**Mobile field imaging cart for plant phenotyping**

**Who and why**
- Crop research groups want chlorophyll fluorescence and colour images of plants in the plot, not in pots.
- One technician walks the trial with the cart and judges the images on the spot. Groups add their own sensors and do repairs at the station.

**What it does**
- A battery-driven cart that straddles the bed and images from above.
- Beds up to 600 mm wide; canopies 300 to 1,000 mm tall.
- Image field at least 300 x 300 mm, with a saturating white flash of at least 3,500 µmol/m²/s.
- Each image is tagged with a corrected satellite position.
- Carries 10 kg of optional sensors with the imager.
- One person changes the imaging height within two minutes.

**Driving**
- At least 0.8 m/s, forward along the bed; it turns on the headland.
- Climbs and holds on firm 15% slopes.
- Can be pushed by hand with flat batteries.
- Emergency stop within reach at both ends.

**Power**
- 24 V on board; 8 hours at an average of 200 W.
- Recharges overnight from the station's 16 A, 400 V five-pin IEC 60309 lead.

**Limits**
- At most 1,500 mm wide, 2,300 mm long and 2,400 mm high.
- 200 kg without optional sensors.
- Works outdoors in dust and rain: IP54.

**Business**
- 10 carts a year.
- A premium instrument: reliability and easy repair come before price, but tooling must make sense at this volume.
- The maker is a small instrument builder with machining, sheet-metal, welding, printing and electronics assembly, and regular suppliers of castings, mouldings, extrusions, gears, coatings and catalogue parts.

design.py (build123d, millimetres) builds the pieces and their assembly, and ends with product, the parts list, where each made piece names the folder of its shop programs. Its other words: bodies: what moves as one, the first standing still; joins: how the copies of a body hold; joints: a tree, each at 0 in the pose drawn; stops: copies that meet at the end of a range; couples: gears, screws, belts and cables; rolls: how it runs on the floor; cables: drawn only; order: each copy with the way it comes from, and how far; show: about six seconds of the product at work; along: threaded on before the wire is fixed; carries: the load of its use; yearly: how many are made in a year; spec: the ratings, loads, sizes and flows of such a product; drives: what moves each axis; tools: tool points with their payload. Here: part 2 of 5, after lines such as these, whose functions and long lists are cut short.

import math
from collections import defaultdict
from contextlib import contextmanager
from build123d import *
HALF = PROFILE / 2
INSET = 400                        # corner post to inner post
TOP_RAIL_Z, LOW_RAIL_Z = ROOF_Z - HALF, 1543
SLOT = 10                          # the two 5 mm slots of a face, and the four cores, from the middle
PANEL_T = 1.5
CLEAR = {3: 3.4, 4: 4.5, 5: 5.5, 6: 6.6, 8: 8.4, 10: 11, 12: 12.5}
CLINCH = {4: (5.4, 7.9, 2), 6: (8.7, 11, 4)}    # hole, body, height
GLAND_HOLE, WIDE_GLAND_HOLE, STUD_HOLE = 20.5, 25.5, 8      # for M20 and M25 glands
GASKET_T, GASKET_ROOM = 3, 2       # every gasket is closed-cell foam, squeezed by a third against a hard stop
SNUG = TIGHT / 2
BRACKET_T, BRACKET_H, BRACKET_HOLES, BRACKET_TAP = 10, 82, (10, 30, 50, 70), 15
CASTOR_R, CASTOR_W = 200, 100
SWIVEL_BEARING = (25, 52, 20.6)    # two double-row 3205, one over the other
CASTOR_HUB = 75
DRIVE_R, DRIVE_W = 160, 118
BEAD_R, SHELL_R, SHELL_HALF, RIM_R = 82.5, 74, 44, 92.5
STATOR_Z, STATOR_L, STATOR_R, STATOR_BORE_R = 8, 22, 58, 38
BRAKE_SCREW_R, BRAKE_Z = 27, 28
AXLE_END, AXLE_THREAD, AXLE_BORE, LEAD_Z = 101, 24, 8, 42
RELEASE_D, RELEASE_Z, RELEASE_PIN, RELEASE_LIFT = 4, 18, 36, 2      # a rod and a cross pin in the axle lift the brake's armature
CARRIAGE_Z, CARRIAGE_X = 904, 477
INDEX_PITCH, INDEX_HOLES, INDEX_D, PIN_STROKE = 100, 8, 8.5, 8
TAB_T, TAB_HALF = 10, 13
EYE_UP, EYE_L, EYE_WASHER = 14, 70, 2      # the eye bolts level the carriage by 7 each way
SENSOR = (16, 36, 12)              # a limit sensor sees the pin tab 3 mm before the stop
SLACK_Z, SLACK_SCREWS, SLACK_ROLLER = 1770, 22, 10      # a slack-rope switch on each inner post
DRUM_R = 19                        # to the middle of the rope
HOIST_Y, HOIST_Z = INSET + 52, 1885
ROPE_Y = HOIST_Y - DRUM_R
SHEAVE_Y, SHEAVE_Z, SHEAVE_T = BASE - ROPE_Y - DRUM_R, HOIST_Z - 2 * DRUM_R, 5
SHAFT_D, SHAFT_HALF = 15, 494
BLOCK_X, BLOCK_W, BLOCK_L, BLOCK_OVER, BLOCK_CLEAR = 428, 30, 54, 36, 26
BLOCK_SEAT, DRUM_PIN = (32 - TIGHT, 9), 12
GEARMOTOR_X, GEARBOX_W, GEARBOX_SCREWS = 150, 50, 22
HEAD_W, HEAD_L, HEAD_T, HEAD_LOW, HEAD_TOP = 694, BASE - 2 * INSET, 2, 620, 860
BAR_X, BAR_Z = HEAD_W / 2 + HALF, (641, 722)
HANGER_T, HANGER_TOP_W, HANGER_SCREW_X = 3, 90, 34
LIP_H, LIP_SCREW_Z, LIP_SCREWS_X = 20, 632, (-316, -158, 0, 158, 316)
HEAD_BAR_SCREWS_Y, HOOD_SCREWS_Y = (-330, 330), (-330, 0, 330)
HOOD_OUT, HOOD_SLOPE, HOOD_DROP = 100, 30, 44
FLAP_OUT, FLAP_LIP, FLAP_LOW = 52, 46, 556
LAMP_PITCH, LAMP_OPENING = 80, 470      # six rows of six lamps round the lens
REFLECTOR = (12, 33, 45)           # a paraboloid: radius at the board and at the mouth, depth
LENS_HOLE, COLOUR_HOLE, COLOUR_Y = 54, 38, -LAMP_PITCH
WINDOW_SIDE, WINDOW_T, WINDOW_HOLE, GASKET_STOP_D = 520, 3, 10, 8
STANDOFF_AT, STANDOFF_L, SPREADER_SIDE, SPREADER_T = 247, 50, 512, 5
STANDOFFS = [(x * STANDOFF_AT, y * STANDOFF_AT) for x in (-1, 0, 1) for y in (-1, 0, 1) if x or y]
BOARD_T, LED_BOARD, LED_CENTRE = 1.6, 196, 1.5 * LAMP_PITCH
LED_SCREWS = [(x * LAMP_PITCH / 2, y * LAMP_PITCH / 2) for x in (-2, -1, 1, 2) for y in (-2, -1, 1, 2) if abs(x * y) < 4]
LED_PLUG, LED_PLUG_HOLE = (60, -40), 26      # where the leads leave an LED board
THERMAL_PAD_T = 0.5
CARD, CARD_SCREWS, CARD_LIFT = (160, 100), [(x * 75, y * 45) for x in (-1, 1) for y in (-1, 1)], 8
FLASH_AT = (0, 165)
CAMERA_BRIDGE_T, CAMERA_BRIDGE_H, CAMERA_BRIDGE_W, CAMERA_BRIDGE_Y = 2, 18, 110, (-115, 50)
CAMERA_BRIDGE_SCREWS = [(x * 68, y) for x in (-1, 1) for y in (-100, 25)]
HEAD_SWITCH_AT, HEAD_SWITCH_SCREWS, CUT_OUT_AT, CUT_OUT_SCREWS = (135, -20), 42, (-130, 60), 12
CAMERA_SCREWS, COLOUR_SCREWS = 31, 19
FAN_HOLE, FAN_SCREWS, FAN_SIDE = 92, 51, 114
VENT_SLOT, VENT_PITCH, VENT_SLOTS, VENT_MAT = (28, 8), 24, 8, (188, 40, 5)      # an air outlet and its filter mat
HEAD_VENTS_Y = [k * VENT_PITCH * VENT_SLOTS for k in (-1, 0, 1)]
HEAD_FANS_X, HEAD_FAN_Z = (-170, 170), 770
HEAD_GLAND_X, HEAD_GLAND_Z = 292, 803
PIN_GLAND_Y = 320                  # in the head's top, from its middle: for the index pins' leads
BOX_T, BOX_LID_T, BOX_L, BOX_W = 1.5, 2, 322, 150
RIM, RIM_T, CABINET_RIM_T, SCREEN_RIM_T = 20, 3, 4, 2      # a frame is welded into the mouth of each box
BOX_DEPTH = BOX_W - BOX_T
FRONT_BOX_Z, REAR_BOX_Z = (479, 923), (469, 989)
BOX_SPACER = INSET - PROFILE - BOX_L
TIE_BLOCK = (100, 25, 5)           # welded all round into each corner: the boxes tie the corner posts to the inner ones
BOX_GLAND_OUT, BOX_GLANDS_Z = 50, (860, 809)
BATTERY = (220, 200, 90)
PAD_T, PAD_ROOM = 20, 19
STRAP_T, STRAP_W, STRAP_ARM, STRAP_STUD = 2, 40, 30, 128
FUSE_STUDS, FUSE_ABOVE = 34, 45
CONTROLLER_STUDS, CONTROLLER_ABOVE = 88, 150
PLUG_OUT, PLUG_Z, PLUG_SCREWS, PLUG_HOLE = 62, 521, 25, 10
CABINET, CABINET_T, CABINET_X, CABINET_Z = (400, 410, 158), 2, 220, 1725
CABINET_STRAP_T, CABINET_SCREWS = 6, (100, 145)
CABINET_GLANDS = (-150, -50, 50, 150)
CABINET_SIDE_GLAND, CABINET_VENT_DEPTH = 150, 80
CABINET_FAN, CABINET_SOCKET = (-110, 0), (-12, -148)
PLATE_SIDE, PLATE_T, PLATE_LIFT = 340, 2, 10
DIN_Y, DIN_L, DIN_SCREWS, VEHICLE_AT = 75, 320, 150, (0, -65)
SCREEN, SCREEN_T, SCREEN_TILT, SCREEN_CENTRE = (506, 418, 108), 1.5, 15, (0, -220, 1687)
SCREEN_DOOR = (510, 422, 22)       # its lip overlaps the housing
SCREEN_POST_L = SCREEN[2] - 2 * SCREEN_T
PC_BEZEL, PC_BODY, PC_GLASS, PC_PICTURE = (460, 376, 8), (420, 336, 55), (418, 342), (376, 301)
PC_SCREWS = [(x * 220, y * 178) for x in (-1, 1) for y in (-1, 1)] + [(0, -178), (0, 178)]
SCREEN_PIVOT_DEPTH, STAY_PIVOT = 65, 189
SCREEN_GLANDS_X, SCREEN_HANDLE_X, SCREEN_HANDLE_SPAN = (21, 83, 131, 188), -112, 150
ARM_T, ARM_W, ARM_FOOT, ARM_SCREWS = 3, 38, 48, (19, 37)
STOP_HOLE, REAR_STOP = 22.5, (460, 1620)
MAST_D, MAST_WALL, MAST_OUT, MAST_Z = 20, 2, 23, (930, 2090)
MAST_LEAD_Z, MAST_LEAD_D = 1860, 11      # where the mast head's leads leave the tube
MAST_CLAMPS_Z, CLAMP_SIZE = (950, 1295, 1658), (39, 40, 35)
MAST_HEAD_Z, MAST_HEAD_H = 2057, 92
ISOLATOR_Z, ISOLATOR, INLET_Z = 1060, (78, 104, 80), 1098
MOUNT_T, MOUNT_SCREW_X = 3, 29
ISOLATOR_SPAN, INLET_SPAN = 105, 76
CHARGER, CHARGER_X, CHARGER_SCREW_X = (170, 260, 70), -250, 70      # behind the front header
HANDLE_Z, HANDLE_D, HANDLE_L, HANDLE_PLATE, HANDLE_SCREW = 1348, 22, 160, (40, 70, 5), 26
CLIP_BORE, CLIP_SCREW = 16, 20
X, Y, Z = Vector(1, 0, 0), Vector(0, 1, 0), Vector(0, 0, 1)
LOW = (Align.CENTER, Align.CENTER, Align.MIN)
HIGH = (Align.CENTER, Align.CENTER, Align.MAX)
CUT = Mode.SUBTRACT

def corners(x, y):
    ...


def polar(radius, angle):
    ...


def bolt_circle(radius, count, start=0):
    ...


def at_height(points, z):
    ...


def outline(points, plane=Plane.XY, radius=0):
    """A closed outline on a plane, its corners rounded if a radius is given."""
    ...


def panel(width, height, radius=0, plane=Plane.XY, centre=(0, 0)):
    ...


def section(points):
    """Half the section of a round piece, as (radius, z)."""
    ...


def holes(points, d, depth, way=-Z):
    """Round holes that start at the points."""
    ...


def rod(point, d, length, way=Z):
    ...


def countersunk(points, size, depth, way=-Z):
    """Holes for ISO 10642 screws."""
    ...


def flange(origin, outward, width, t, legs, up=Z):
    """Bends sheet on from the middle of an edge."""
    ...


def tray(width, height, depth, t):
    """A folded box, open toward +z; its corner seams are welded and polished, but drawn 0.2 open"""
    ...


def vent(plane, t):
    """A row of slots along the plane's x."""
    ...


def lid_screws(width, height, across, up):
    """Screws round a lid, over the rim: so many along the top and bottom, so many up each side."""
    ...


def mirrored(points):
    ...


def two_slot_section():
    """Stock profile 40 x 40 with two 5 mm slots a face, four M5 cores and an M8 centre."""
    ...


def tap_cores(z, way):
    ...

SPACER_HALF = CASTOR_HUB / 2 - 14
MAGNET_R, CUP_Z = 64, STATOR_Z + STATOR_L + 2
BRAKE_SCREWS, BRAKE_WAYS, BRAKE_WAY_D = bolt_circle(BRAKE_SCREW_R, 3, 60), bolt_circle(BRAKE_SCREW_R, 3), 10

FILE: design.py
DRUM_L = SHAFT_HALF - BLOCK_X
DRUM_LANES, NIPPLE_R = ((19, 40), (42, 63)), 21
DRUM = [(7.515, 0), (10, 0), (10, 1), (15, 2), (15, 16), (25, 16), (25, DRUM_L), (7.515, DRUM_L)]
SHAFT_PINS = (-BLOCK_X - DRUM_PIN, GEARMOTOR_X + GEARBOX_W / 2 + 8, BLOCK_X + DRUM_PIN)
SHEAVE = [(9.5, -2), (22, -2), (22, 10), (10.98, 10), (10.98, 0), (9.5, 0)]      # the bearing sits between the lip and a circlip
CIRCLIP_GROOVE = (11.5, 7, 8.1)      # radius, from, to: for DIN 472 22 x 1
SHEAVE_GROOVE = 3


def make_hoist_shaft():
    with BuildPart() as shaft:
        Cylinder(SHAFT_D / 2 + SNUG, 2 * SHAFT_HALF)
        holes([(SHAFT_D, 0, z) for z in SHAFT_PINS], 5, 2 * SHAFT_D, -X)
    return shaft.part


def make_rope_drum():
    with BuildPart() as drum:
        revolve(section(DRUM), Axis.Z)
        for start, end in DRUM_LANES:
            revolve(section([(DRUM_R - 1, start), (26, start), (26, end), (DRUM_R - 1, end)]), Axis.Z, mode=CUT)
        holes([(15, 0, DRUM_PIN)], 5, 30, -X)
        holes([(NIPPLE_R, 0, DRUM_LANES[0][0])], 3, 3)
        holes([(-NIPPLE_R, 0, DRUM_L)], 3, 3)
    return drum.part


BLOCK_SCREWS, BLOCK_BACK = (-7, -BLOCK_W + 7), INSET + HALF - HOIST_Y


def make_bearing_block():
    """x runs away from the cross rail, the shaft through its origin."""
    with BuildPart() as block:
        extrude(panel(BLOCK_L, 2 * BLOCK_OVER, 3, centre=(BLOCK_BACK + BLOCK_L / 2, 0)), -BLOCK_W)
        holes([(0, 0, 0)], *BLOCK_SEAT)
        holes([(0, 0, 0)], BLOCK_CLEAR, BLOCK_W)
        Cone(BLOCK_SEAT[0] / 2, BLOCK_SEAT[0] / 2 + 0.5, 0.5, align=HIGH, mode=CUT)
        holes([(BLOCK_BACK, side * (TOP_RAIL_Z - HOIST_Z), z) for z in BLOCK_SCREWS for side in (-1, 1)], CLEAR[5], BLOCK_L, X)
    return block.part


def make_sheave():
    with BuildPart() as sheave:
        revolve(section(SHEAVE), Axis.Z)
        revolve(section([(DRUM_R - 1, 3), (23, 3), (23, 3 + SHEAVE_GROOVE), (DRUM_R - 1, 3 + SHEAVE_GROOVE)]), Axis.Z, mode=CUT)
        holes([(0, 0, CIRCLIP_GROOVE[1])], 2 * CIRCLIP_GROOVE[0], CIRCLIP_GROOVE[2] - CIRCLIP_GROOVE[1], Z)
    return sheave.part


KEEPER_R = 25.2      # a pin over the sheave keeps a slack rope in its groove
SHEAVE_SCREWS = [(x, TOP_RAIL_Z - SHEAVE_Z) for x in (-12, 12)]


def make_sheave_plate():
    with BuildPart() as plate:
        top = TOP_RAIL_Z - SHEAVE_Z + 12
        extrude(outline([(-13, -13), (13, -13), (23, top), (-23, top)], radius=5), SHEAVE_T)
        holes(at_height(SHEAVE_SCREWS, SHEAVE_T), CLEAR[5], SHEAVE_T)
        holes([(0, 0, SHEAVE_T)], CLEAR[8], SHEAVE_T)
        holes([(0, KEEPER_R, SHEAVE_T)], 5, SHEAVE_T)
    return plate.part


MOTOR_BRACKET_T, MOTOR_BRACKET_SCREWS = 3, (18, 42)
GEARBOX_Y = HOIST_Y - INSET - HALF


def make_motor_bracket():
    """Its foot lies on the cross rail; x runs along the shaft from the gearbox's face, y up from the shaft."""
    t = MOTOR_BRACKET_T
    with BuildPart() as bracket:
        extrude(panel(52 - 2 * t, 76, centre=(-26 - t, 0)), t)
        flange((-2 * t, 0, 0), X, 76, t, [(90, GEARBOX_Y + 32 - 2 * t)])
        holes([(-x, TOP_RAIL_Z - HOIST_Z, t) for x in MOTOR_BRACKET_SCREWS], CLEAR[5], t)
        holes([(0, 0, GEARBOX_Y)], 24, t, -X)
        holes([(0, y, GEARBOX_Y + z) for y, z in corners(GEARBOX_SCREWS, 14)], CLEAR[5], t, -X)
    return bracket.part


# ================================================================ imaging head: x and y from its middle
HEAD_H = HEAD_TOP - HEAD_LOW - 2 * HEAD_T - 0.5
HANGER_SCREWS = [(x, z + y - CARRIAGE_Z) for z in BAR_Z for x, y in corners(SLOT, SLOT)]
FAN_HOLES = corners(FAN_SCREWS, FAN_SCREWS)
VENT_Z = sum(BAR_Z) / 2


def make_hanger():
    low = BAR_Z[0] - CARRIAGE_Z - 25
    with BuildPart() as hanger:
        extrude(outline([(-HANGER_TOP_W / 2, 17), (-HALF - 1, low), (HALF + 1, low), (HANGER_TOP_W / 2, 17)], radius=4), HANGER_T)
        holes([(x, 0, HANGER_T) for x in (-HANGER_SCREW_X, HANGER_SCREW_X)], 9, HANGER_T)
        holes(at_height(HANGER_SCREWS, HANGER_T), CLEAR[5], HANGER_T)
    return hanger.part


def make_head_bar():
    with BuildPart() as bar:
        extrude(two_slot_section(), HEAD_L)
        tap_cores(0, Z)
        tap_cores(HEAD_L, -Z)
    return bar.part


def make_head_housing():
    """Lies on its top; z runs down the head, and y toward the screen end."""
    t, down = HEAD_T, lambda z: HEAD_TOP - z
    with BuildPart() as housing:
        tray(HEAD_W, HEAD_L, HEAD_H, t)
        for side in (-1, 1):
            holes([(x, side * HEAD_L / 2, down(LIP_SCREW_Z)) for x in LIP_SCREWS_X], CLINCH[4][0], t, Y * -side)
            holes([(side * HEAD_W / 2, y, down(z + SLOT)) for y in HEAD_BAR_SCREWS_Y for z in BAR_Z], CLEAR[5], t, X * -side)
            holes([(side * HEAD_GLAND_X, side * HEAD_L / 2, down(HEAD_GLAND_Z))], GLAND_HOLE, t, Y * -side)
            for y in HEAD_VENTS_Y:
                vent(Plane((side * HEAD_W / 2, y, down(VENT_Z)), x_dir=Y, z_dir=X), t)
        holes([(0, -PIN_GLAND_Y, 0)], GLAND_HOLE, t, Z)
        for x in HEAD_FANS_X:
            extrude(panel(FAN_HOLE, FAN_HOLE, 3, Plane.XZ.offset(HEAD_L / 2), (x, down(HEAD_FAN_Z))), -t, mode=CUT)
            holes([(x + u, -HEAD_L / 2, down(HEAD_FAN_Z) + v) for u, v in FAN_HOLES], CLEAR[4], t, Y)
    return housing.part


def make_head_pan():
    t, width, length = HEAD_T, HEAD_W - 2 * HEAD_T - 1, HEAD_L + 2 * HEAD_T
    with BuildPart() as pan:
        Box(width - 4 * t, length - 4 * t, t, align=LOW)
        for side in (-1, 1):
            flange(Y * side * (length / 2 - 2 * t), Y * side, width - 4 * t, t, [(90, LIP_H - 2 * t)])
            flange(X * side * (width / 2 - 2 * t), X * side, length - 4 * t, t, [(90, LIP_H - 2 * t - 6)])
            holes([(x, side * length / 2, LIP_SCREW_Z - HEAD_LOW) for x in LIP_SCREWS_X], CLEAR[4], t, Y * -side)
        extrude(panel(LAMP_OPENING, LAMP_OPENING, 30), t, mode=CUT)
        holes(at_height(STANDOFFS, t), CLEAR[4], t)
    return pan.part


def make_window_gasket():
    """Closed-cell foam tape, adhesive on both faces: it sticks to the pan and to the window all round"""
    with BuildPart() as gasket:
        extrude(panel(WINDOW_SIDE, WINDOW_SIDE, 6), GASKET_T)
        extrude(panel(2 * STANDOFF_AT - 16, 2 * STANDOFF_AT - 16, 6), GASKET_T, mode=CUT)
        holes(at_height(STANDOFFS, GASKET_T), GASKET_STOP_D, GASKET_T)
    return gasket.part


def make_window():
    with BuildPart() as window:
        extrude(panel(WINDOW_SIDE, WINDOW_SIDE, 6), WINDOW_T)
        holes(at_height(STANDOFFS, WINDOW_T), WINDOW_HOLE, WINDOW_T)
    return window.part


LED_PLACES = [Rot(0, 0, 90 * k) * Pos(LED_CENTRE, LED_CENTRE, 0) * Rot(180, 0, 0) for k in range(4)]
FLASH_SCREWS = [(FLASH_AT[0] + x, FLASH_AT[1] + y) for x, y in CARD_SCREWS]
HEAD_SWITCH_HOLES = [(HEAD_SWITCH_AT[0] + x, HEAD_SWITCH_AT[1]) for x in (-HEAD_SWITCH_SCREWS, HEAD_SWITCH_SCREWS)]
CUT_OUT_HOLES = [(CUT_OUT_AT[0] + x, CUT_OUT_AT[1]) for x in (-CUT_OUT_SCREWS, CUT_OUT_SCREWS)]


def on_led_boards(points):
    return [tuple((board * Pos(*p)).position)[:2] for board in LED_PLACES for p in points]


def make_heat_spreader():
    t = SPREADER_T
    with BuildPart() as spreader:
        extrude(panel(SPREADER_SIDE, SPREADER_SIDE, 8), t)
        holes([(0, 0, t)], LENS_HOLE, t)
        holes([(0, COLOUR_Y, t)], COLOUR_HOLE, t)
        holes(at_height(STANDOFFS, t), CLEAR[4], t)
        holes(at_height(on_led_boards([LED_PLUG]), t), LED_PLUG_HOLE, t)
        holes(at_height(on_led_boards(LED_SCREWS) + FLASH_SCREWS + HEAD_SWITCH_HOLES + CUT_OUT_HOLES, t), 3, t)
        holes(at_height(CAMERA_BRIDGE_SCREWS, t), 4, t)
    return spreader.part


def make_camera_bridge():
    """The cameras stand on its top, at z = 0, with their lenses through it."""
    t, length, middle = CAMERA_BRIDGE_T, CAMERA_BRIDGE_Y[1] - CAMERA_BRIDGE_Y[0], sum(CAMERA_BRIDGE_Y) / 2
    with BuildPart() as bridge:
        extrude(panel(CAMERA_BRIDGE_W - 4 * t, length, centre=(0, middle)), -t)
        for side in (-1, 1):
            flange((side * (CAMERA_BRIDGE_W / 2 - 2 * t), middle, -t), X * side, length, t, [(-90, CAMERA_BRIDGE_H - 4 * t), (90, 20)])
        holes([(0, 0, 0)], 46, t)
        holes([(0, COLOUR_Y, 0)], 33, t)
        holes(at_height(corners(CAMERA_SCREWS, CAMERA_SCREWS), 0), CLEAR[4], t)
        holes([(x, COLOUR_Y + y, 0) for x, y in corners(COLOUR_SCREWS, COLOUR_SCREWS)], CLEAR[3], t)
        holes(at_height(CAMERA_BRIDGE_SCREWS, t - CAMERA_BRIDGE_H), CLEAR[4], t)
    return bridge.part


def make_led_board():
    with BuildPart() as board:
        extrude(panel(LED_BOARD, LED_BOARD, 3), BOARD_T)
        holes(at_height(LED_SCREWS, BOARD_T), 3.2, BOARD_T)
    return board.part


def make_thermal_pad():
    """Filled silicone, adhesive on both sides, between an LED board and the heat spreader."""
    with BuildPart() as pad:
        extrude(panel(LED_BOARD, LED_BOARD, 3), THERMAL_PAD_T)
        holes(at_height(LED_SCREWS, 0), CLEAR[3], THERMAL_PAD_T, Z)
        holes([(*LED_PLUG, 0)], LED_PLUG_HOLE - 2, THERMAL_PAD_T, Z)
    return pad.part


def card():
    with BuildPart() as board:
        extrude(panel(*CARD, 3), BOARD_T)
        holes(at_height(CARD_SCREWS, BOARD_T), 3.2, BOARD_T)
    return board.part


def make_flash_board():
    return card()


def make_vehicle_board():
    return card()


def make_hood():
    """Keeps the rain off the head's vents. Its mounting strip lies at z = 0; x runs down it, z outward."""
    t, turn = HEAD_T, 90 - HOOD_SLOPE
    slope = (HOOD_OUT - t - 3 * t * (1 - math.cos(math.radians(turn)))) / math.sin(math.radians(turn))
    lip_x = 12 + 3 * t * math.sin(math.radians(turn)) + slope * math.cos(math.radians(turn))
    with BuildPart() as hood:
        extrude(panel(22, HEAD_L - 4 * t, centre=(1, 0)), t)
        flange((12, 0, 0), X, HEAD_L - 4 * t, t, [(turn, slope), (-turn, HOOD_DROP)])
        for side in (-1, 1):      # the end cheeks fold in from the lip
            flange((lip_x + HOOD_DROP / 2 + 1.5, side * (HEAD_L / 2 - 2 * t), HOOD_OUT - t), Y * side, HOOD_DROP - 3, t, [(-90, 4)])
            extrude(outline([(lip_x + 3, HOOD_OUT - 2 * t), (lip_x + HOOD_DROP, HOOD_OUT - 2 * t), (lip_x + HOOD_DROP, 4), (20, 4), (lip_x + 3, HOOD_OUT - 2 * t - 3)],
                            Plane.XZ.offset(-side * (HEAD_L - t) / 2)), t / 2, both=True)
        holes([(0, y, t) for y in HOOD_SCREWS_Y], CLEAR[5], t)
    return hood.part


def make_shade_flap():
    """Its mounting strip lies at z = 0; x runs down it, z outward."""
    t = HEAD_T
    slope = FLAP_OUT / math.sin(math.radians(45))
    start = BAR_Z[0] - SLOT - FLAP_LOW - FLAP_OUT - 2 * t
    with BuildPart() as flap:
        extrude(panel(start + 10, HEAD_L - 12, centre=(start / 2 - 5, 0)), t)
        flange((start, 0, 0), X, HEAD_L - 12, t, [(45, slope), (45, FLAP_LIP - 2 * t)])
        holes([(0, y, t) for y in HOOD_SCREWS_Y], CLEAR[5], t)
    return flap.part


# ================================================================ corner boxes: they lie on the outer wall, y up, z toward the crop
FRONT_BOX_H, REAR_BOX_H = FRONT_BOX_Z[1] - FRONT_BOX_Z[0], REAR_BOX_Z[1] - REAR_BOX_Z[0]
REAR_GLANDS = ((90, 1, 30), (-70, -1, 108), (40, -1, 108))      # along the box toward the post, top or bottom, depth
REAR_FITTINGS = ("Wide gland", "Cable gland", "Motor socket")
TOP_GLANDS = ((135, 1, 25), (135, 1, 58))      # on the front right box: the charger's lead, the left side's feed


def box_lid_screws(height):
    return lid_screws(BOX_L, height, 2, 5)


def tie_levels(height):
    return [side * (height - 2 * BOX_T - TIE_BLOCK[1]) / 2 for side in (-1, 1)]


def box_ties(height):
    return [(y, BOX_W / 2 + z) for y in tie_levels(height) for z in (-SLOT, SLOT)]


def make_tie_block():
    with BuildPart() as block:
        extrude(panel(*TIE_BLOCK[:2], 1), TIE_BLOCK[2])
        holes([(x, 0, 0) for x in (-SLOT, SLOT)], CLEAR[5], TIE_BLOCK[2], Z)
    return block.part


def corner_box(height, post, glands=(), floor_glands=(), plug=False):
    """post: the end, -1 or 1 along x, that is screwed to the corner post."""
    with BuildPart() as box:
        tray(BOX_L, height, BOX_DEPTH, BOX_T)
        for end in (-1, 1):
            holes([(end * BOX_L / 2, y, z) for y, z in box_ties(height)], CLEAR[5], BOX_T, X * -end)
        for z in glands:
            holes([(post * BOX_L / 2, z - sum(FRONT_BOX_Z) / 2, BOX_W / 2 - BOX_GLAND_OUT)], GLAND_HOLE, BOX_T, X * -post)
        for x, end, z in floor_glands:
            holes([(post * x, end * height / 2, z)], WIDE_GLAND_HOLE if (x, end, z) == REAR_GLANDS[0] else GLAND_HOLE, BOX_T, Y * -end)
        if plug:
            holes([(post * BOX_L / 2, PLUG_Z + y - sum(FRONT_BOX_Z) / 2, BOX_W / 2 - PLUG_OUT) for y in (-PLUG_SCREWS, PLUG_SCREWS)], CLEAR[3], BOX_T, X * -post)
            holes([(post * BOX_L / 2, PLUG_Z - sum(FRONT_BOX_Z) / 2, BOX_W / 2 - PLUG_OUT)], PLUG_HOLE, BOX_T, X * -post)
    return box.part


def make_front_left_box():
    return corner_box(FRONT_BOX_H, -1, BOX_GLANDS_Z)


def make_front_right_box():
    return corner_box(FRONT_BOX_H, 1, BOX_GLANDS_Z, TOP_GLANDS, plug=True)


def make_rear_left_box():
    return corner_box(REAR_BOX_H, 1, floor_glands=REAR_GLANDS)


def make_rear_right_box():
    return corner_box(REAR_BOX_H, -1, floor_glands=REAR_GLANDS)


def flat_lid(width, height, t, screws, size):
    """It comes to rest on the edges of the walls."""
    with BuildPart() as lid:
        extrude(panel(width, height, 1), t)
        holes(at_height(screws, t), CLEAR[size], t)
    return lid.part


def lid_gasket(width, height, screws=()):
    with BuildPart() as gasket:
        extrude(panel(width - 6, height - 6, 3), GASKET_T)
        extrude(panel(width - 2 * RIM, height - 2 * RIM, 3), GASKET_T, mode=CUT)
        if screws:
            holes(at_height(screws, GASKET_T), 4, GASKET_T)
    return gasket.part


def lid_rim(width, height, wall, t, screws=(), size=0):
    with BuildPart() as rim:
        extrude(panel(width - 2 * wall, height - 2 * wall, 1), t)
        extrude(panel(width - 2 * RIM, height - 2 * RIM, 3), t, mode=CUT)
        if screws:
            holes(at_height(screws, t), size, t)
    return rim.part


def make_front_box_rim():
    return lid_rim(BOX_L, FRONT_BOX_H, BOX_T, RIM_T, box_lid_screws(FRONT_BOX_H), 3)


def make_rear_box_rim():
    return lid_rim(BOX_L, REAR_BOX_H, BOX_T, RIM_T, box_lid_screws(REAR_BOX_H), 3)


def make_front_box_lid():
    return flat_lid(BOX_L, FRONT_BOX_H, BOX_LID_T, box_lid_screws(FRONT_BOX_H), 3)


def make_rear_box_lid():
    return flat_lid(BOX_L, REAR_BOX_H, BOX_LID_T, box_lid_screws(REAR_BOX_H), 3)


def make_front_box_gasket():
    return lid_gasket(BOX_L, FRONT_BOX_H, box_lid_screws(FRONT_BOX_H))


def make_rear_box_gasket():
    return lid_gasket(BOX_L, REAR_BOX_H, box_lid_screws(REAR_BOX_H))


def make_box_spacer():
    with BuildPart() as spacer:
        Cylinder(6, BOX_SPACER, align=LOW)
        holes([(0, 0, 0)], 6, BOX_SPACER, Z)
    return spacer.part


def make_battery_pad():
    with BuildPart() as pad:
        extrude(panel(BATTERY[0], BATTERY[2] - 10, 4), PAD_T)
    return pad.part


def make_battery_strap():
    """Its crown is at z = 0; foam pads lie between it and the battery"""
    t, height = STRAP_T, BATTERY[2] + GASKET_ROOM
    half, reach = BATTERY[0] / 2 + GASKET_ROOM - t, BATTERY[1] / 2 - t
    with BuildPart() as strap:
        Box(2 * half, STRAP_W, t, align=LOW)
        for side in (-1, 1):
            flange((side * half, 0, 0), X * side, STRAP_W, t, [(-90, height - 3 * t), (90, 23)])
        extrude(panel(STRAP_ARM, reach, centre=(0, reach / 2)), t)      # the arm hooks over the battery's top
        flange((0, reach, 0), Y, STRAP_ARM, t, [(-90, 18)])
        holes([(side * STRAP_STUD, 0, t - height) for side in (-1, 1)], STUD_HOLE, t)
    return strap.part


def make_strap_pad():
    with BuildPart() as pad:
        extrude(panel(60, STRAP_W - 4, 3), GASKET_T)
    return pad.part


# ================================================================ cabinets: they lie on the back wall, y up, z toward the screen end
CABINET_LID_SCREWS = lid_screws(*CABINET[:2], 1, 3)
CABINET_HOLES = corners(*CABINET_SCREWS)
CABINET_GLAND_DEPTH = 100
SOCKET_HOLE, SOCKET_SCREWS = (80, 24), 48
DIN_HOLES = [(-DIN_SCREWS, DIN_Y), (DIN_SCREWS, DIN_Y)]
VEHICLE_SCREWS = [(VEHICLE_AT[0] + x, VEHICLE_AT[1] + y) for x, y in CARD_SCREWS]

def cabinet(side):
    with BuildPart() as box:
        tray(*CABINET, CABINET_T)
        holes(at_height(CABINET_HOLES, CABINET_T), CLEAR[5], CABINET_T)
        holes([(x, -CABINET[1] / 2, CABINET_GLAND_DEPTH) for x in CABINET_GLANDS], WIDE_GLAND_HOLE, CABINET_T, Y)
        holes([(side * CABINET[0] / 2, CABINET_SIDE_GLAND, CABINET_GLAND_DEPTH)], WIDE_GLAND_HOLE, CABINET_T, X * -side)
        vent(Plane((-side * CABINET[0] / 2, 0, CABINET_VENT_DEPTH), x_dir=Y, z_dir=X), CABINET_T)
    return box.part


def make_power_cabinet():
    return cabinet(-1)


def make_data_cabinet():
    return cabinet(1)


def cabinet_lid(side, socket):
    with BuildPart() as lid:
        add(flat_lid(*CABINET[:2], CABINET_T, CABINET_LID_SCREWS, 4))
        fan = (-side * CABINET_FAN[0], CABINET_FAN[1])
        extrude(panel(FAN_HOLE, FAN_HOLE, 3, centre=fan), CABINET_T, mode=CUT)
        holes([(fan[0] + x, fan[1] + y, CABINET_T) for x, y in FAN_HOLES], CLEAR[4], CABINET_T)
        if socket:
            extrude(panel(*SOCKET_HOLE, 3, centre=CABINET_SOCKET), CABINET_T, mode=CUT)
            holes([(CABINET_SOCKET[0] + x, CABINET_SOCKET[1], CABINET_T) for x in (-SOCKET_SCREWS, SOCKET_SCREWS)], CLINCH[4][0], CABINET_T)
    return lid.part


def make_power_lid():
    return cabinet_lid(-1, True)


def make_data_lid():
    return cabinet_lid(1, False)


def make_cabinet_rim():
    return lid_rim(*CABINET[:2], CABINET_T, CABINET_RIM_T, CABINET_LID_SCREWS, 4)


def make_cabinet_gasket():
    return lid_gasket(*CABINET[:2], CABINET_LID_SCREWS)


STRAP_RAIL_SCREWS = [(0, z - CABINET_Z) for z in (LOW_RAIL_Z, TOP_RAIL_Z)]


def make_cabinet_strap():
    t = CABINET_STRAP_T
    with BuildPart() as strap:
        extrude(panel(30, TOP_RAIL_Z - LOW_RAIL_Z + 30, 3, centre=(0, (TOP_RAIL_Z + LOW_RAIL_Z) / 2 - CABINET_Z)), t)
        countersunk(at_height(STRAP_RAIL_SCREWS, t), 5, t)
        holes([(0, y, t) for y in (-CABINET_SCREWS[1], CABINET_SCREWS[1])], 5, t)
    return strap.part


def make_electronics_plate():
    with BuildPart() as plate:
        extrude(panel(PLATE_SIDE, PLATE_SIDE - 20, 5), PLATE_T)
        holes(at_height(CABINET_HOLES, PLATE_T), CLEAR[5], PLATE_T)
        holes(at_height(DIN_HOLES, PLATE_T), CLINCH[4][0], PLATE_T)
        holes(at_height(VEHICLE_SCREWS, PLATE_T), 3, PLATE_T)
    return plate.part


# ================================================================ screen: the door lies on its face, y up, x toward the left
SCREEN_PLACE = Pos(*SCREEN_CENTRE) * Rot(SCREEN_TILT, 0, 0) * Plane((0, 0, 0), x_dir=-X, z_dir=Y).location
ARM_PIVOT = (LOW_RAIL_Z - SCREEN_CENTRE[2] - SCREEN_PIVOT_DEPTH * math.sin(math.radians(SCREEN_TILT))) / math.cos(math.radians(SCREEN_TILT))
HOUSING_PLACE = SCREEN_PLACE * Pos(0, 0, SCREEN[2]) * Rot(0, 180, 0)
SCREEN_GLAND_DEPTH, SCREEN_HANDLE_DEPTH, SCREEN_STOP_DEPTH = 72, 36, 62


def make_screen_door():
    with BuildPart() as door:
        tray(*SCREEN_DOOR, SCREEN_T)
        extrude(panel(PC_BODY[0] + 2, PC_BODY[1] + 2, 2), SCREEN_T, mode=CUT)
        holes(at_height(PC_SCREWS, SCREEN_T), CLEAR[4], SCREEN_T)
    return door.part


def make_screen_housing():
    """Lies on its back, x toward the right; six screws through the back draw the door onto its gasket"""
    width, height, depth = SCREEN
    with BuildPart() as housing:
        tray(width, height, depth - SCREEN_T - GASKET_ROOM, SCREEN_T)
        holes(at_height(PC_SCREWS, SCREEN_T), CLEAR[4], SCREEN_T)
        for side in (-1, 1):
            holes([(side * width / 2, y, depth - SCREEN_PIVOT_DEPTH) for y in (ARM_PIVOT, STAY_PIVOT)], CLINCH[6][0], SCREEN_T, X * -side)
        holes([(x, -height / 2, depth - SCREEN_GLAND_DEPTH) for x in SCREEN_GLANDS_X], GLAND_HOLE, SCREEN_T, Y)
        holes([(SCREEN_HANDLE_X + side * SCREEN_HANDLE_SPAN / 2, -height / 2, depth - SCREEN_HANDLE_DEPTH) for side in (-1, 1)], CLEAR[5], SCREEN_T, Y)
        holes([(width / 2, 0, depth - SCREEN_STOP_DEPTH)], STOP_HOLE, SCREEN_T, -X)      # stop button
    return housing.part


def make_screen_rim():
    return lid_rim(*SCREEN[:2], SCREEN_T, SCREEN_RIM_T)


def make_screen_gasket():
    return lid_gasket(*SCREEN[:2])


def screen_arm(pivot, rail_z, flip=1):
    """Its foot lies on the header at z = 0, toward -x; the blade reaches out to a pivot on the housing's side."""
    t, point = ARM_T, (SCREEN_PLACE * Pos(0, pivot, SCREEN_PIVOT_DEPTH)).position
    reach, rise = -HALF - PANEL_T - point.Y, flip * (point.Z - rail_z)
    with BuildPart() as arm:
        extrude(panel(ARM_FOOT - 2 * t, ARM_W, centre=(-ARM_FOOT / 2 - t, 0)), t)
        flange((-2 * t, 0, 0), X, ARM_W, t, [(90, 14)])
        with BuildSketch(Plane.YZ.offset(-t)):
            Polygon((-ARM_W / 2, 2 * t + 14), (ARM_W / 2, 2 * t + 14), (rise + 13, reach - 26), (rise + 13, reach), (rise - 13, reach), (rise - 13, reach - 26), align=None)
            with Locations((rise, reach)):
                Circle(18)
                Circle(CLEAR[6] / 2, mode=CUT)
        extrude(amount=t)
        holes([(-x, 0, t) for x in ARM_SCREWS], CLEAR[5], t)
    return arm.part


def make_screen_arm():
    return screen_arm(ARM_PIVOT, LOW_RAIL_Z)


def make_left_stay():
    return screen_arm(STAY_PIVOT, TOP_RAIL_Z)


def make_right_stay():
    return screen_arm(STAY_PIVOT, TOP_RAIL_Z, -1)


# ================================================================ fittings on the posts
CLAMP_SEAT, CLAMP_SCREWS, CLAMP_SET_Z = 5, [(-SLOT, 10), (SLOT, -10)], -4


def make_mast():
    with BuildPart() as mast:
        Cylinder(MAST_D / 2, MAST_Z[1] - MAST_Z[0], align=LOW)
        holes([(0, 0, 0)], MAST_D - 2 * MAST_WALL, MAST_Z[1] - MAST_Z[0], Z)
        holes([(0, 0, MAST_LEAD_Z - MAST_Z[0])], MAST_LEAD_D, MAST_D, Y)
    return mast.part


def make_mast_clamp():
    """The mast runs through its origin; the post lies toward +x."""
    length, width, height = CLAMP_SIZE
    with BuildPart() as clamp:
        extrude(panel(length, width, 4, centre=(MAST_OUT - length / 2, 0)), height / 2, both=True)
        holes([(0, 0, height / 2)], MAST_D + 0.25, height)
        holes([(MAST_OUT - length, y, z) for y, z in CLAMP_SCREWS], CLEAR[5], length, X)
        holes([(MAST_OUT - length, y, z) for y, z in CLAMP_SCREWS], 9.5, length - CLAMP_SEAT, X)
        holes([(0, -width / 2, CLAMP_SET_Z)], 6, width / 2, Y)
    return clamp.part


MAST_SOCKET = MAST_Z[1] - MAST_HEAD_Z
POD_X = 25


def make_mast_head():
    """Holds the satellite antenna over the tube, and the daylight sensor in its pod."""
    with BuildPart() as head:
        revolve(section([(0, 0), (15, 0), (15, 6), (13.5, 36), (13.5, MAST_HEAD_H - 8), (14.5, MAST_HEAD_H), (0, MAST_HEAD_H)]), Axis.Z)
        with BuildSketch(Plane.XZ):
            with BuildLine():
                Polyline((50, 42), (16, 38), (6, 30), (6, MAST_HEAD_H - 12), (18, MAST_HEAD_H - 5), (32, MAST_HEAD_H - 5))
                ThreePointArc((32, MAST_HEAD_H - 5), (46, 68), (50, 42))
            make_face()
        extrude(amount=10, both=True)
        holes([(0, 0, 0)], MAST_D + 0.3, MAST_SOCKET, Z)
        holes([(0, 0, MAST_HEAD_H)], 20.3, 42)
        holes([(0, 0, 0)], 12, MAST_HEAD_H, Z)
        holes([(POD_X, 0, MAST_HEAD_H)], 12.3, 27)
        holes([(POD_X, 0, MAST_HEAD_H)], 7, 50)
        holes([(POD_X, 0, 45)], 7, POD_X, -X)
    return head.part


def mount_plate(span, body):
    with BuildPart() as plate:
        half = [(HALF, -span - 8), (37, -body), (37, body), (HALF, span + 8)]
        extrude(outline(half + [(-x, -y) for x, y in half], radius=3), MOUNT_T)
        holes(at_height(corners(SLOT, span), MOUNT_T), CLEAR[5], MOUNT_T)
        holes([(x, 0, MOUNT_T) for x in (-MOUNT_SCREW_X, MOUNT_SCREW_X)], CLEAR[4], MOUNT_T)
    return plate.part


def make_isolator_plate():
    return mount_plate(ISOLATOR_SPAN, ISOLATOR[1] / 2)


def make_inlet_plate():
    return mount_plate(INLET_SPAN, 10)


def make_handle_plate():
    with BuildPart() as plate:
        extrude(panel(*HANDLE_PLATE[:2], 4), HANDLE_PLATE[2])
        holes(at_height(corners(SLOT, HANDLE_SCREW), HANDLE_PLATE[2]), CLEAR[5], HANDLE_PLATE[2])
    return plate.part


def make_handlebar():
    with BuildPart() as bar:
        Cylinder(HANDLE_D / 2, HANDLE_L, align=LOW)
        holes([(0, 0, 0)], HANDLE_D - 4, HANDLE_L, Z)
    return bar.part


# ================================================================ standard parts
SCREW_HEADS = {      # size: head diameter (across the flats of a hexagon), height, key
    "ISO4762": {3: (5.5, 3, 2.5), 4: (7, 4, 3), 5: (8.5, 5, 4), 6: (10, 6, 5), 8: (13, 8, 6)},
    "ISO7380": {3: (5.7, 1.65, 2), 4: (7.6, 2.2, 2.5), 5: (9.5, 2.75, 3), 6: (10.5, 3.3, 4), 8: (14, 4.4, 5)},
    "ISO10642": {5: (11.2, 3.1, 3)},
    "ISO4026": {5: (5, 0, 2.5), 6: (6, 0, 3)},
    "ISO4017": {12: (18, 7.5, 0)}}
BEARINGS = {"6204": (20, 47, 14), "6004": (20, 42, 12), "6903": (17, 30, 7), "6900": (10, 22, 6), "698": (8, 19, 6), "6002": (15, 32, 9), "608": (8, 22, 7), "3205": SWIVEL_BEARING}
LOCK_NUTS = {f"Lock nut M{nut[0]}": nut for nut in ((3, 5.5, 2.4, 1.6), (5, 8, 4.7, 1.5), (8, 13, 6.8, 2.4), (12, 18, 10.8, 3.6))}      # thread, across, height, collar
STUD_L, FLANGE_NUT_H = 12, 7


def hexagon(across, z=0):
    return outline(bolt_circle(across / math.sqrt(3), 6), Plane.XY.offset(z))


def make_screw(standard, size, length):
    across, height, key = SCREW_HEADS[standard][size]
    r, rim, tip = size / 2, across / 2, min(0.12 * size, 0.6)
    head = {"ISO4762": [(r, 0), (rim, 0), (rim, 0.9 * height), (0.9 * rim, height), (0, height)],
            "ISO7380": [(r, 0), (rim, 0), (rim, 0.15 * height), (0.8 * rim, 0.62 * height), (0.42 * rim, height), (0, height)],
            "ISO10642": [(r, -height), (rim, 0), (0, 0)]}.get(standard, [(r, 0), (0, 0)])
    top = max(z for _, z in head)
    with BuildPart() as screw:
        revolve(section([(0, -length), (r - tip, -length), (r, tip - length), *head]), Axis.Z)
        if key:
            extrude(hexagon(key, top), -0.55 * max(height, key), mode=CUT)
        else:
            extrude(hexagon(across), height)
    return screw.part


def make_nut(size, across, height, collar=0):
    with BuildPart() as nut:
        extrude(hexagon(across), height)
        if collar:
            rod((0, 0, height), 0.9 * across, collar)
        holes([(0, 0, 0)], size, height + collar, Z)
    return nut.part


def make_flange_nut():
    with BuildPart() as nut:
        add(make_nut(5, 8, 5, FLANGE_NUT_H - 5))
        revolve(section([(2.5, 0), (5.9, 0), (5.9, 1), (2.5, 2.2)]), Axis.Z)
    return nut.part


def make_ring(bore, outside, length):
    with BuildPart() as ring:
        Cylinder(outside / 2, length, align=LOW)
        holes([(0, 0, 0)], bore, length, Z)
    return ring.part


def make_bearing(number, ring):
    bore, outside, width = BEARINGS[number]
    race = bore + 0.32 * (outside - bore)
    with BuildPart() as half:
        add(make_ring(bore, race, width) if ring == "inner" else make_ring(race + 0.5, outside, width))
        chamfer(half.edges().filter_by(GeomType.CIRCLE).group_by(SortBy.RADIUS)[0 if ring == "inner" else -1], 0.3)
    return half.part


def make_clinch_nut(size):
    shank, across, height = CLINCH[size]
    with BuildPart() as nut:
        revolve(section([(size / 2, -0.9), (shank / 2, -0.9), (shank / 2, 0), (across / 2, 0), (across / 2, height), (size / 2, height)]), Axis.Z)
    return nut.part


SMALL_NUT, LARGE_NUT = (-1.8, -5.2), (-4.3, -10.3)      # top and bottom of a slot nut, from the profile's face
SLOT_BAR_HOLES = [y - BRACKET_HOLES[0] for y in BRACKET_HOLES]


def small_slot_nut(places):
    top, bottom = SMALL_NUT
    with BuildPart() as nut:
        extrude(outline([(-4.5, top), (-4.5, -3.3), (-2.8, bottom), (2.8, bottom), (4.5, -3.3), (4.5, top)], Plane.YZ.offset(-5)), places[-1] + 10, dir=X)
        holes([(x, 0, 0) for x in places], 5, 6)
    return nut.part


def make_small_slot_nut():
    return small_slot_nut([0])


def make_slot_bar():
    return small_slot_nut(SLOT_BAR_HOLES)


def make_large_slot_nut(size):
    top, bottom = LARGE_NUT
    with BuildPart() as nut:
        extrude(outline([(-8, top), (-8, -8.5), (-6.2, bottom), (6.2, bottom), (8, -8.5), (8, top)], Plane.YZ), 7, both=True)
        holes([(0, 0, 0)], size, 11)
    return nut.part


ANGLE_T, ANGLE_HOLE = 5, 25


def make_cast_angle():
    with BuildPart() as angle:
        extrude(outline([(0, 0), (38, 0), (38, ANGLE_T), (ANGLE_T, 38), (0, 38)]), 15, both=True)
        extrude(outline([(ANGLE_T, ANGLE_T), (40, ANGLE_T), (ANGLE_T, 40)]), 12, both=True, mode=CUT)
        holes([(ANGLE_HOLE, 0, 0)], 9, ANGLE_T, Y)
        holes([(0, ANGLE_HOLE, 0)], 9, ANGLE_T, X)
    return angle.part


GLAND_THREAD, GLAND_L = 9, 24


def make_cable_gland(size=20, bore=13):
    r = size / 2
    with BuildPart() as gland:
        revolve(section([(bore / 2, -GLAND_THREAD), (r, -GLAND_THREAD), (r, 6), (r + 2, 6), (r + 2, 18), (r - 1, GLAND_L), (bore / 2, GLAND_L)]), Axis.Z)
        extrude(hexagon(size + 4), 4)
        holes([(0, 0, 0)], bore, 4, Z)
    return gland.part


MOTOR_SOCKET_L = 46


def make_motor_socket():
    """With its plug, which is moulded on the motor's cable."""
    with BuildPart() as socket:
        revolve(section([(0, -GLAND_THREAD), (10, -GLAND_THREAD), (10, 10), (12, 10), (12, 24), (8, 26), (6, MOTOR_SOCKET_L), (0, MOTOR_SOCKET_L)]), Axis.Z)
        extrude(hexagon(24), 4)
    return socket.part


def make_hex_spacer():
    return make_nut(4, 8, STANDOFF_L)


def male_female_spacer(size, across, length, male, female):
    with BuildPart() as spacer:
        extrude(hexagon(across), length)
        rod((0, 0, 0), size, male, -Z)
        holes([(0, 0, length)], size, female)
    return spacer.part


def make_board_spacer():
    return male_female_spacer(3, 5.5, CARD_LIFT, 4, 6)


def make_plate_spacer():
    return male_female_spacer(5, 10, PLATE_LIFT, 8, 8)


def make_screen_post():
    return male_female_spacer(4, 7, SCREEN_POST_L, 6, 12)


def make_weld_stud():
    with BuildPart() as stud:
        Cylinder(2.5, STUD_L, align=LOW)
        Cylinder(3.25, 0.8, align=LOW)
    return stud.part


def make_spring_pin(length):
    """As it sits in its hole, with the slit shut."""
    with BuildPart() as pin:
        revolve(section([(1.5, 0), (2.1, 0), (2.52, 0.9), (2.52, length - 0.9), (2.1, length), (1.5, length)]), Axis.Z)
    return pin.part


def make_key(width, length):
    with BuildPart() as key:
        with BuildSketch():
            SlotOverall(length - 0.2, width)
        extrude(amount=width)
    return key.part


def make_circlip():
    """As it sits in its groove."""
    with BuildPart() as clip:
        add(make_ring(18, 2 * CIRCLIP_GROOVE[0], 1))
        with Locations((10, 0, 0)):
            Box(6, 4, 1, align=LOW, mode=CUT)
    return clip.part


def make_o_ring(bore, cord):
    with BuildPart() as ring:
        Torus((bore + cord) / 2, cord / 2)
    return ring.part


def make_cable_seal():
    with BuildPart() as seal:
        revolve(section([(3.5, -10), (AXLE_BORE / 2 + 0.3, -10), (AXLE_BORE / 2 + 0.3, 0), (5.5, 0), (5.5, 2), (4.3, 8), (3.5, 8)]), Axis.Z)
    return seal.part


def make_vent_mat():
    with BuildPart() as mat:
        extrude(panel(*VENT_MAT[:2]), VENT_MAT[2])
    return mat.part


def make_lip_seal():
    with BuildPart() as seal:
        revolve(section([(17.62, 0), (17.62, 6), (11.5, 6), (9.7, 3), (9.7, 1.5), (12, 1), (13, 4), (15.5, 4), (15.5, 0)]), Axis.Z)
    return seal.part


def make_grommet():
    with BuildPart() as grommet:
        revolve(section([(4.5, -3), (MAST_LEAD_D / 2 + 0.2, -3), (MAST_LEAD_D / 2 + 0.2, 0), (7, 0), (7, 1), (6, 1.5), (4.5, 1.5)]), Axis.Z)
    return grommet.part


def make_eye_bolt():
    with BuildPart() as eye:
        Cylinder(7, 4, align=LOW)
        rod((0, 0, 0), 5, EYE_L, -Z)
        with Locations((0, 0, 11)):
            Torus(6.5, 2, rotation=(90, 0, 0))
    return eye.part


def make_knob_screw(length):
    with BuildPart() as knob:
        revolve(section([(0, 0), (2.4, 0), (3, 0.6), (3, length), (6, length), (9, length + 3), (9, length + 9), (7, length + 11), (0, length + 11)]), Axis.Z)
    return knob.part


def make_cable_clip(bore):
    with BuildPart() as clip:
        extrude(panel(12, CLIP_SCREW + 14, 3, centre=(0, CLIP_SCREW / 2 + 1)), 3)
        rod((0, -6, bore / 2 + 3), bore + 4, 12, Y)
        holes([(0, -6, bore / 2 + 3)], bore, 12, Y)
        holes([(0, CLIP_SCREW, 3)], CLEAR[5], 3)
    return clip.part


# ================================================================ bought wheels and motor parts
def tyre(side, crown, rows, count, depth):
    """side: bead to shoulder as (radius, z), an arc through the last three; crown: on to the middle; rows: (facet of the crown, phase, outline of a block)."""
    line = mirrored([side[-1], *crown])
    with BuildPart() as carcass:
        with BuildSketch(Plane.XZ):
            with BuildLine():
                for flip in (1, -1):
                    points = [(r, flip * z) for r, z in side]
                    Polyline(*points[:-2])
                    ThreePointArc(*points[-3:])
                Polyline(*line)
                Line(side[0], (side[0][0], -side[0][1]))
            make_face()
        revolve(axis=Axis.Z)
        blocks = []
        for facet, phase, shape in rows:
            a, b = (Vector(r, 0, z) for r, z in line[facet:facet + 2])
            across = (b - a).normalized()
            out = Y.cross(across) * -1
            block = Solid.extrude(outline(shape, Plane((a + b) / 2 - out * 1.5, x_dir=across, z_dir=out)).face(), out * (depth + 1.5))
            blocks += [block.rotate(Axis.Z, 360 * (k + phase) / count - 90) for k in range(count)]
        add(blocks)
    return carcass.part


CASTOR_BEAD = (101.5, 33)


def make_castor_tyre():
    block = [(-8.5, -5), (0, -10.5), (8.5, -5), (8.5, 5), (0, 10.5), (-8.5, 5)]
    shoulder = corners(8, 9)
    rows = [(0, 0, shoulder), (1, 0.5, block), (2, 0, block), (3, 0.5, block), (4, 0, shoulder)]
    return tyre([CASTOR_BEAD, (114, 33), (145, CASTOR_W / 2), (176, 43.5)], [(189, 28), (CASTOR_R - 4.5, 9.5)], rows, 48, 4.5)


TYRE_BOND = 0.2      # the solid tyre is bonded to its blasted seat with polyurethane adhesive, this thick


def make_drive_tyre():
    lug = [(-10, -6), (-10, 14), (10, 6), (10, -14)]
    middle = [(-11, -4), (0, -17), (11, -4), (11, 11), (0, 17), (-11, 11)]
    rows = [(0, 0, corners(9, 13)), (1, 0.5, lug), (2, 0, middle), (3, 0.5, [(-x, y) for x, y in lug]), (4, 0, corners(9, 13))]
    return tyre([(BEAD_R + TYRE_BOND, SHELL_HALF), (RIM_R + 1, SHELL_HALF), (112, DRIVE_W / 2 - 2), (130, 54)], [(145, 37), (DRIVE_R - 8, 13)], rows, 20, 8)


VALVE = Plane((0, -86, -8), z_dir=(0, 0.7, -0.7))


def make_castor_rim():
    """Two pressed dishes on a hub tube."""
    bead, half = CASTOR_BEAD
    with BuildPart() as rim:
        revolve(section(mirrored([(20.5, SPACER_HALF), (23.5 - SNUG, SPACER_HALF), (23.5 - SNUG, CASTOR_HUB / 2), (26.5, CASTOR_HUB / 2), (26.5, 24), (38, 22), (66, 3), (80, 3), (88, 10), (90, 17), (98, 19),
                                  (99.5, half), (102, half + 2), (110, half + 3), (113, half + 2.5), (113, half), (bead, half)])), Axis.Z)
        revolve(section(mirrored([(100, 17), (92, 15.5), (89.5, 9), (81, 1.5)])), Axis.Z, mode=CUT)
        revolve(section(mirrored([(26.5, 22), (37, 20), (64, 1)])), Axis.Z, mode=CUT)
        holes([VALVE.origin - VALVE.z_dir], 8, 6, VALVE.z_dir)
    return rim.part


def make_tyre_valve():
    with BuildPart() as valve:
        revolve(section([(0, -1), (4, -1), (4, 10), (3, 14), (3, 24), (4, 24), (4, 33), (0, 33)]), Axis.Z)
    return valve.part


def make_stator():
    """24 wound teeth, with the Hall sensors' board."""
    with BuildPart() as stator:
        revolve(section([(STATOR_BORE_R, 0), (43, 0), (43, STATOR_L), (STATOR_BORE_R, STATOR_L)]), Axis.Z)
        with Locations((0, 0, STATOR_L / 2)):
            with PolarLocations(48.5, 24):
                Box(12, 10, STATOR_L + 8)
            with PolarLocations(STATOR_R - 2.2, 24):
                Box(3.6, 13, STATOR_L)
        extrude(outline([polar(r, a) for r, a in ((44, -22), (54, -22), (54, 0), (54, 22), (44, 22), (44, 0))], Plane.XY.offset(STATOR_L + 4)), 1.6)
    return stator.part


def make_magnet_ring():
    with BuildPart() as ring:
        revolve(section([(61, 0), (MAGNET_R, 0), (MAGNET_R, STATOR_L), (61, STATOR_L)]), Axis.Z)
        with Locations((0, 0, STATOR_L / 2)):
            with PolarLocations(60.1, 28):
                Box(3, 11.5, STATOR_L)
    return ring.part


BRAKE_DISC_Z = 7


def make_brake_body():
    """The release ring in its bore belongs to the armature; they are drawn as one"""
    ring = RELEASE_Z + RELEASE_D / 2
    with BuildPart() as brake:
        revolve(section([(20, 4), (32, 4), (32, BRAKE_Z), (20, BRAKE_Z), (20, ring + 2), (14.5, ring + 2), (14.5, ring), (20, ring),
                         (20, BRAKE_DISC_Z + 3.2), (29, BRAKE_DISC_Z + 3.2), (29, BRAKE_DISC_Z - 0.2), (20, BRAKE_DISC_Z - 0.2)]), Axis.Z)
        holes(at_height(BRAKE_SCREWS, BRAKE_Z), 4, 9)
    return brake.part


def make_brake_disc():
    with BuildPart() as disc:
        revolve(section([(18.52, 4), (19.6, 4), (19.6, BRAKE_DISC_Z), (28, BRAKE_DISC_Z), (28, BRAKE_DISC_Z + 3), (19.6, BRAKE_DISC_Z + 3), (19.6, 13), (18.52, 13)]), Axis.Z)
    return disc.part


# ================================================================ bought parts of the lift
def make_index_body():
    """Screwed into the pin tab from z = 0; the pin's collar travels in its chamber."""
    with BuildPart() as plunger:
        extrude(hexagon(14), 8)
        rod((0, 0, 0), 12, TAB_T, -Z)
        with Locations((TAB_HALF / 2, 0, 0.5)):
            Box(TAB_HALF, 10, 7.5, align=LOW)      # its reed contact closes when the pin is right out
        holes([(0, 0, 8)], 8.04, 8 + TAB_T)
        holes([(0, 0, 1.5 - TAB_T)], 10, PIN_STROKE + 2, Z)
    return plunger.part


def make_index_pin():
    tip, collar = -TAB_T - PIN_STROKE + 0.5, 1.5 - TAB_T
    with BuildPart() as pin:
        revolve(section([(0, tip), (3, tip), (3.97, tip + 1), (3.97, collar), (4.9, collar), (4.9, collar + 2), (3.97, collar + 2), (3.97, 8.5), (7, 8.5), (7, 15),
                         (12.5, 18), (12.5, 23), (9, 26), (0, 26)]), Axis.Z)
    return pin.part


def make_hoist_gearmotor():
    """The output axis is z; the motor lies along x, under it."""
    with BuildPart() as motor:
        extrude(panel(56, 80, 6, centre=(0, -4)), GEARBOX_W / 2, both=True)
        rod((28, -30, 0), 48, 10, X)
        rod((38, -30, 0), 60, 105, X)
        rod((143, -30, 0), 44, 22, X)
        holes([(0, 0, GEARBOX_W / 2)], 22.1, GEARBOX_W)
        holes([(0, 0, 12)], 44, 24)
        holes([(x, y, GEARBOX_W / 2) for y, x in corners(GEARBOX_SCREWS, 14)], 5, 10)
    return motor.part


def make_hoist_output():
    with BuildPart() as output:
        rod((0, 0, -GEARBOX_W / 2), 22, GEARBOX_W + 15)
        Cylinder(21, 23.8)
        holes([(0, 0, -GEARBOX_W / 2)], SHAFT_D + 0.05, GEARBOX_W + 15, Z)
        holes([(11, 0, GEARBOX_W / 2 + 8)], 5, 22, -X)
    return output.part


def make_limit_sensor():
    with BuildPart() as switch:
        extrude(panel(*SENSOR[:2], 2), SENSOR[2])
        holes([(0, 0, 0)], CLEAR[5], SENSOR[2], Z)
        holes([(0, 0, 5)], 10, SENSOR[2], Z)
    return switch.part


SLACK_REACH = ROPE_Y - INSET - HALF + 1 + SLACK_ROLLER / 2


def make_slack_switch():
    with BuildPart() as switch:
        extrude(panel(16, 2 * SLACK_SCREWS + 12, 3), 3)
        extrude(panel(20, 30, 2), SLACK_REACH + 6)
        rod((0, 0, SLACK_REACH), 4, 20, X)
        rod((20, 0, SLACK_REACH), SLACK_ROLLER, 22, X)
        holes([(0, y, 3) for y in (-SLACK_SCREWS, SLACK_SCREWS)], CLEAR[5], 3)
    return switch.part


# ================================================================ bought parts of the head
def camera(side, length, screws, size):
    with BuildPart() as body:
        extrude(panel(side, side, 4), length)
        holes([(0, 0, 0)], 25.4, 14, Z)      # C-mount, 1"-32
        holes(at_height(corners(screws, screws), 0), size, 9, Z)
        with Locations((-side / 5, 0, length), (side / 5, 0, length)):
            Cylinder(6, 8, align=LOW)
    return body.part


def make_fluorescence_camera():
    with BuildPart() as cooled:
        add(camera(80, 95, CAMERA_SCREWS, 4))
        with Locations(*[(x, y, 60) for x in (-40, 40) for y in range(-28, 29, 8)]):
            Box(12, 4, 36, align=LOW, mode=CUT)
    return cooled.part


def make_colour_camera():
    return camera(48, 50, COLOUR_SCREWS, 3)


LENS_L = 54
MAIN_LENS, COLOUR_LENS = (21, LENS_L, 18.5), (15, 50, 12.5)      # radius, length, radius of the filter thread


def lens_bore(length, front):
    return [(front - 1.5, 5 - length), (10.5, -10), (10.5, 4)]


def make_lens_barrel(r, length, front):
    with BuildPart() as barrel:
        revolve(section([(12.7, 4), (12.7, 0), (r - 2, 0), (r - 2, -10), (r, -10), (r, -24), (r - 1.5, -24), (r - 1.5, -30), (r, -30),
                         (r, -length), (front, -length), (front, 5 - length), *lens_bore(length, front)]), Axis.Z)
    return barrel.part


def make_lens_glass(length, front):
    with BuildPart() as glass:
        revolve(section([(0, 4 - length), *lens_bore(length, front), (0, 4)]), Axis.Z)
    return glass.part


FILTER_D = 34


def make_filter_ring():
    with BuildPart() as ring:
        revolve(section([(FILTER_D / 2, 3), (18.5, 3), (18.5, 0), (20.5, 0), (20.5, -6), (FILTER_D / 2, -6)]), Axis.Z)
    return ring.part


def make_filter_glass():
    with BuildPart() as glass:
        rod((0, 0, -4), FILTER_D, 3)
    return glass.part


def make_reflector():
    base, mouth, depth = REFLECTOR
    inside = [(math.sqrt(base ** 2 + (mouth ** 2 - base ** 2) * k), depth * k) for k in (0, 0.1, 0.3, 0.6, 1)]
    outside = [(r + 1, z) for r, z in inside[1:]]
    with BuildPart() as cup:
        with BuildSketch(Plane.XZ):
            with BuildLine():
                Spline(*inside)
                Spline(*outside)
                Polyline(inside[0], (outside[0][0], 0), outside[0])
                Line(inside[-1], outside[-1])
            make_face()
        revolve(axis=Axis.Z)
    return cup.part


HEAD_SWITCH = (70, 50, 24)


def make_head_switch():
    """Three Ethernet sockets and the supply's look up."""
    with BuildPart() as switch:
        extrude(panel(2 * HEAD_SWITCH_SCREWS + 10, HEAD_SWITCH[1], 3), 2)
        extrude(panel(*HEAD_SWITCH[:2], 3), HEAD_SWITCH[2])
        with Locations(*[(x, y, HEAD_SWITCH[2]) for x, y in corners(18, 12)]):
            Box(16, 14, 10, align=LOW)
        holes([(x, 0, 2) for x in (-HEAD_SWITCH_SCREWS, HEAD_SWITCH_SCREWS)], CLEAR[3], 2)
    return switch.part


def make_thermal_cut_out():
    with BuildPart() as cut_out:
        extrude(panel(2 * CUT_OUT_SCREWS + 8, 10, 4), 2)
        Cylinder(8, 12, align=LOW)
        holes([(x, 0, 2) for x in (-CUT_OUT_SCREWS, CUT_OUT_SCREWS)], CLEAR[3], 2)
    return cut_out.part


def make_filter_fan():
    """The louvred frame stands outside the wall, at z = 0; the fan reaches in."""
    with BuildPart() as fan:
        extrude(panel(FAN_SIDE, FAN_SIDE, 4), 9)
        extrude(panel(FAN_HOLE - 2, FAN_HOLE - 2, 4), -32)
        holes([(0, 0, 4)], 82, 36)
        with Locations(*[(0, y, 7) for y in range(-42, 27, 7)]):
            Box(88, 3.5, 14, rotation=(45, 0, 0), mode=CUT)
        rod((0, 0, -8), 32, 24, -Z)
        with Locations((0, 0, -20)):
            with PolarLocations(28, 5):
                Box(28, 18, 1.5, rotation=(35, 0, 0))
        extrude(panel(24, 8, 2, centre=(0, 42)), 12)      # the louvre's latch
        holes(at_height(FAN_HOLES, 0), 4, 9, Z)
    return fan.part


# ================================================================ bought electrics
def make_battery():
    with BuildPart() as pack:
        extrude(panel(*BATTERY[:2], 5), BATTERY[2])
        fillet(pack.faces().sort_by(Axis.Z)[-1].edges(), 3)
        for x in (-70, 70):
            rod((x, BATTERY[1] / 2, 55), 16, 10, Y)
    return pack.part


def flanged_case(length, width, height, studs):
    with BuildPart() as case:
        extrude(panel(2 * studs + 18, width, 3), 3)
        extrude(panel(length, width, 3), height)
        holes([(x, 0, 3) for x in (-studs, studs)], STUD_HOLE - 0.5, 3)
    return case.part


def make_fuse_holder():
    return flanged_case(46, 30, 32, FUSE_STUDS)


def make_motor_controller():
    with BuildPart() as controller:
        add(flanged_case(150, 96, 46, CONTROLLER_STUDS))
        with Locations(*[(0, y, 46) for y in range(-36, 37, 12)]):
            Box(150, 7, 8, align=HIGH, mode=CUT)
    return controller.part


CHARGER_HOLES = corners(CHARGER_SCREW_X, CABINET_SCREWS[1])


def make_charger():
    width, height, depth = CHARGER
    with BuildPart() as charger:
        extrude(panel(width, 2 * CABINET_SCREWS[1] + 18, 4), 3)
        extrude(panel(width, height, 4), depth)
        with Locations(*[(x, 0, depth) for x in range(-72, 73, 12)]):
            Box(7, height, 14, align=HIGH, mode=CUT)
        holes(at_height(CHARGER_HOLES, 3), CLEAR[5], 3)
    return charger.part
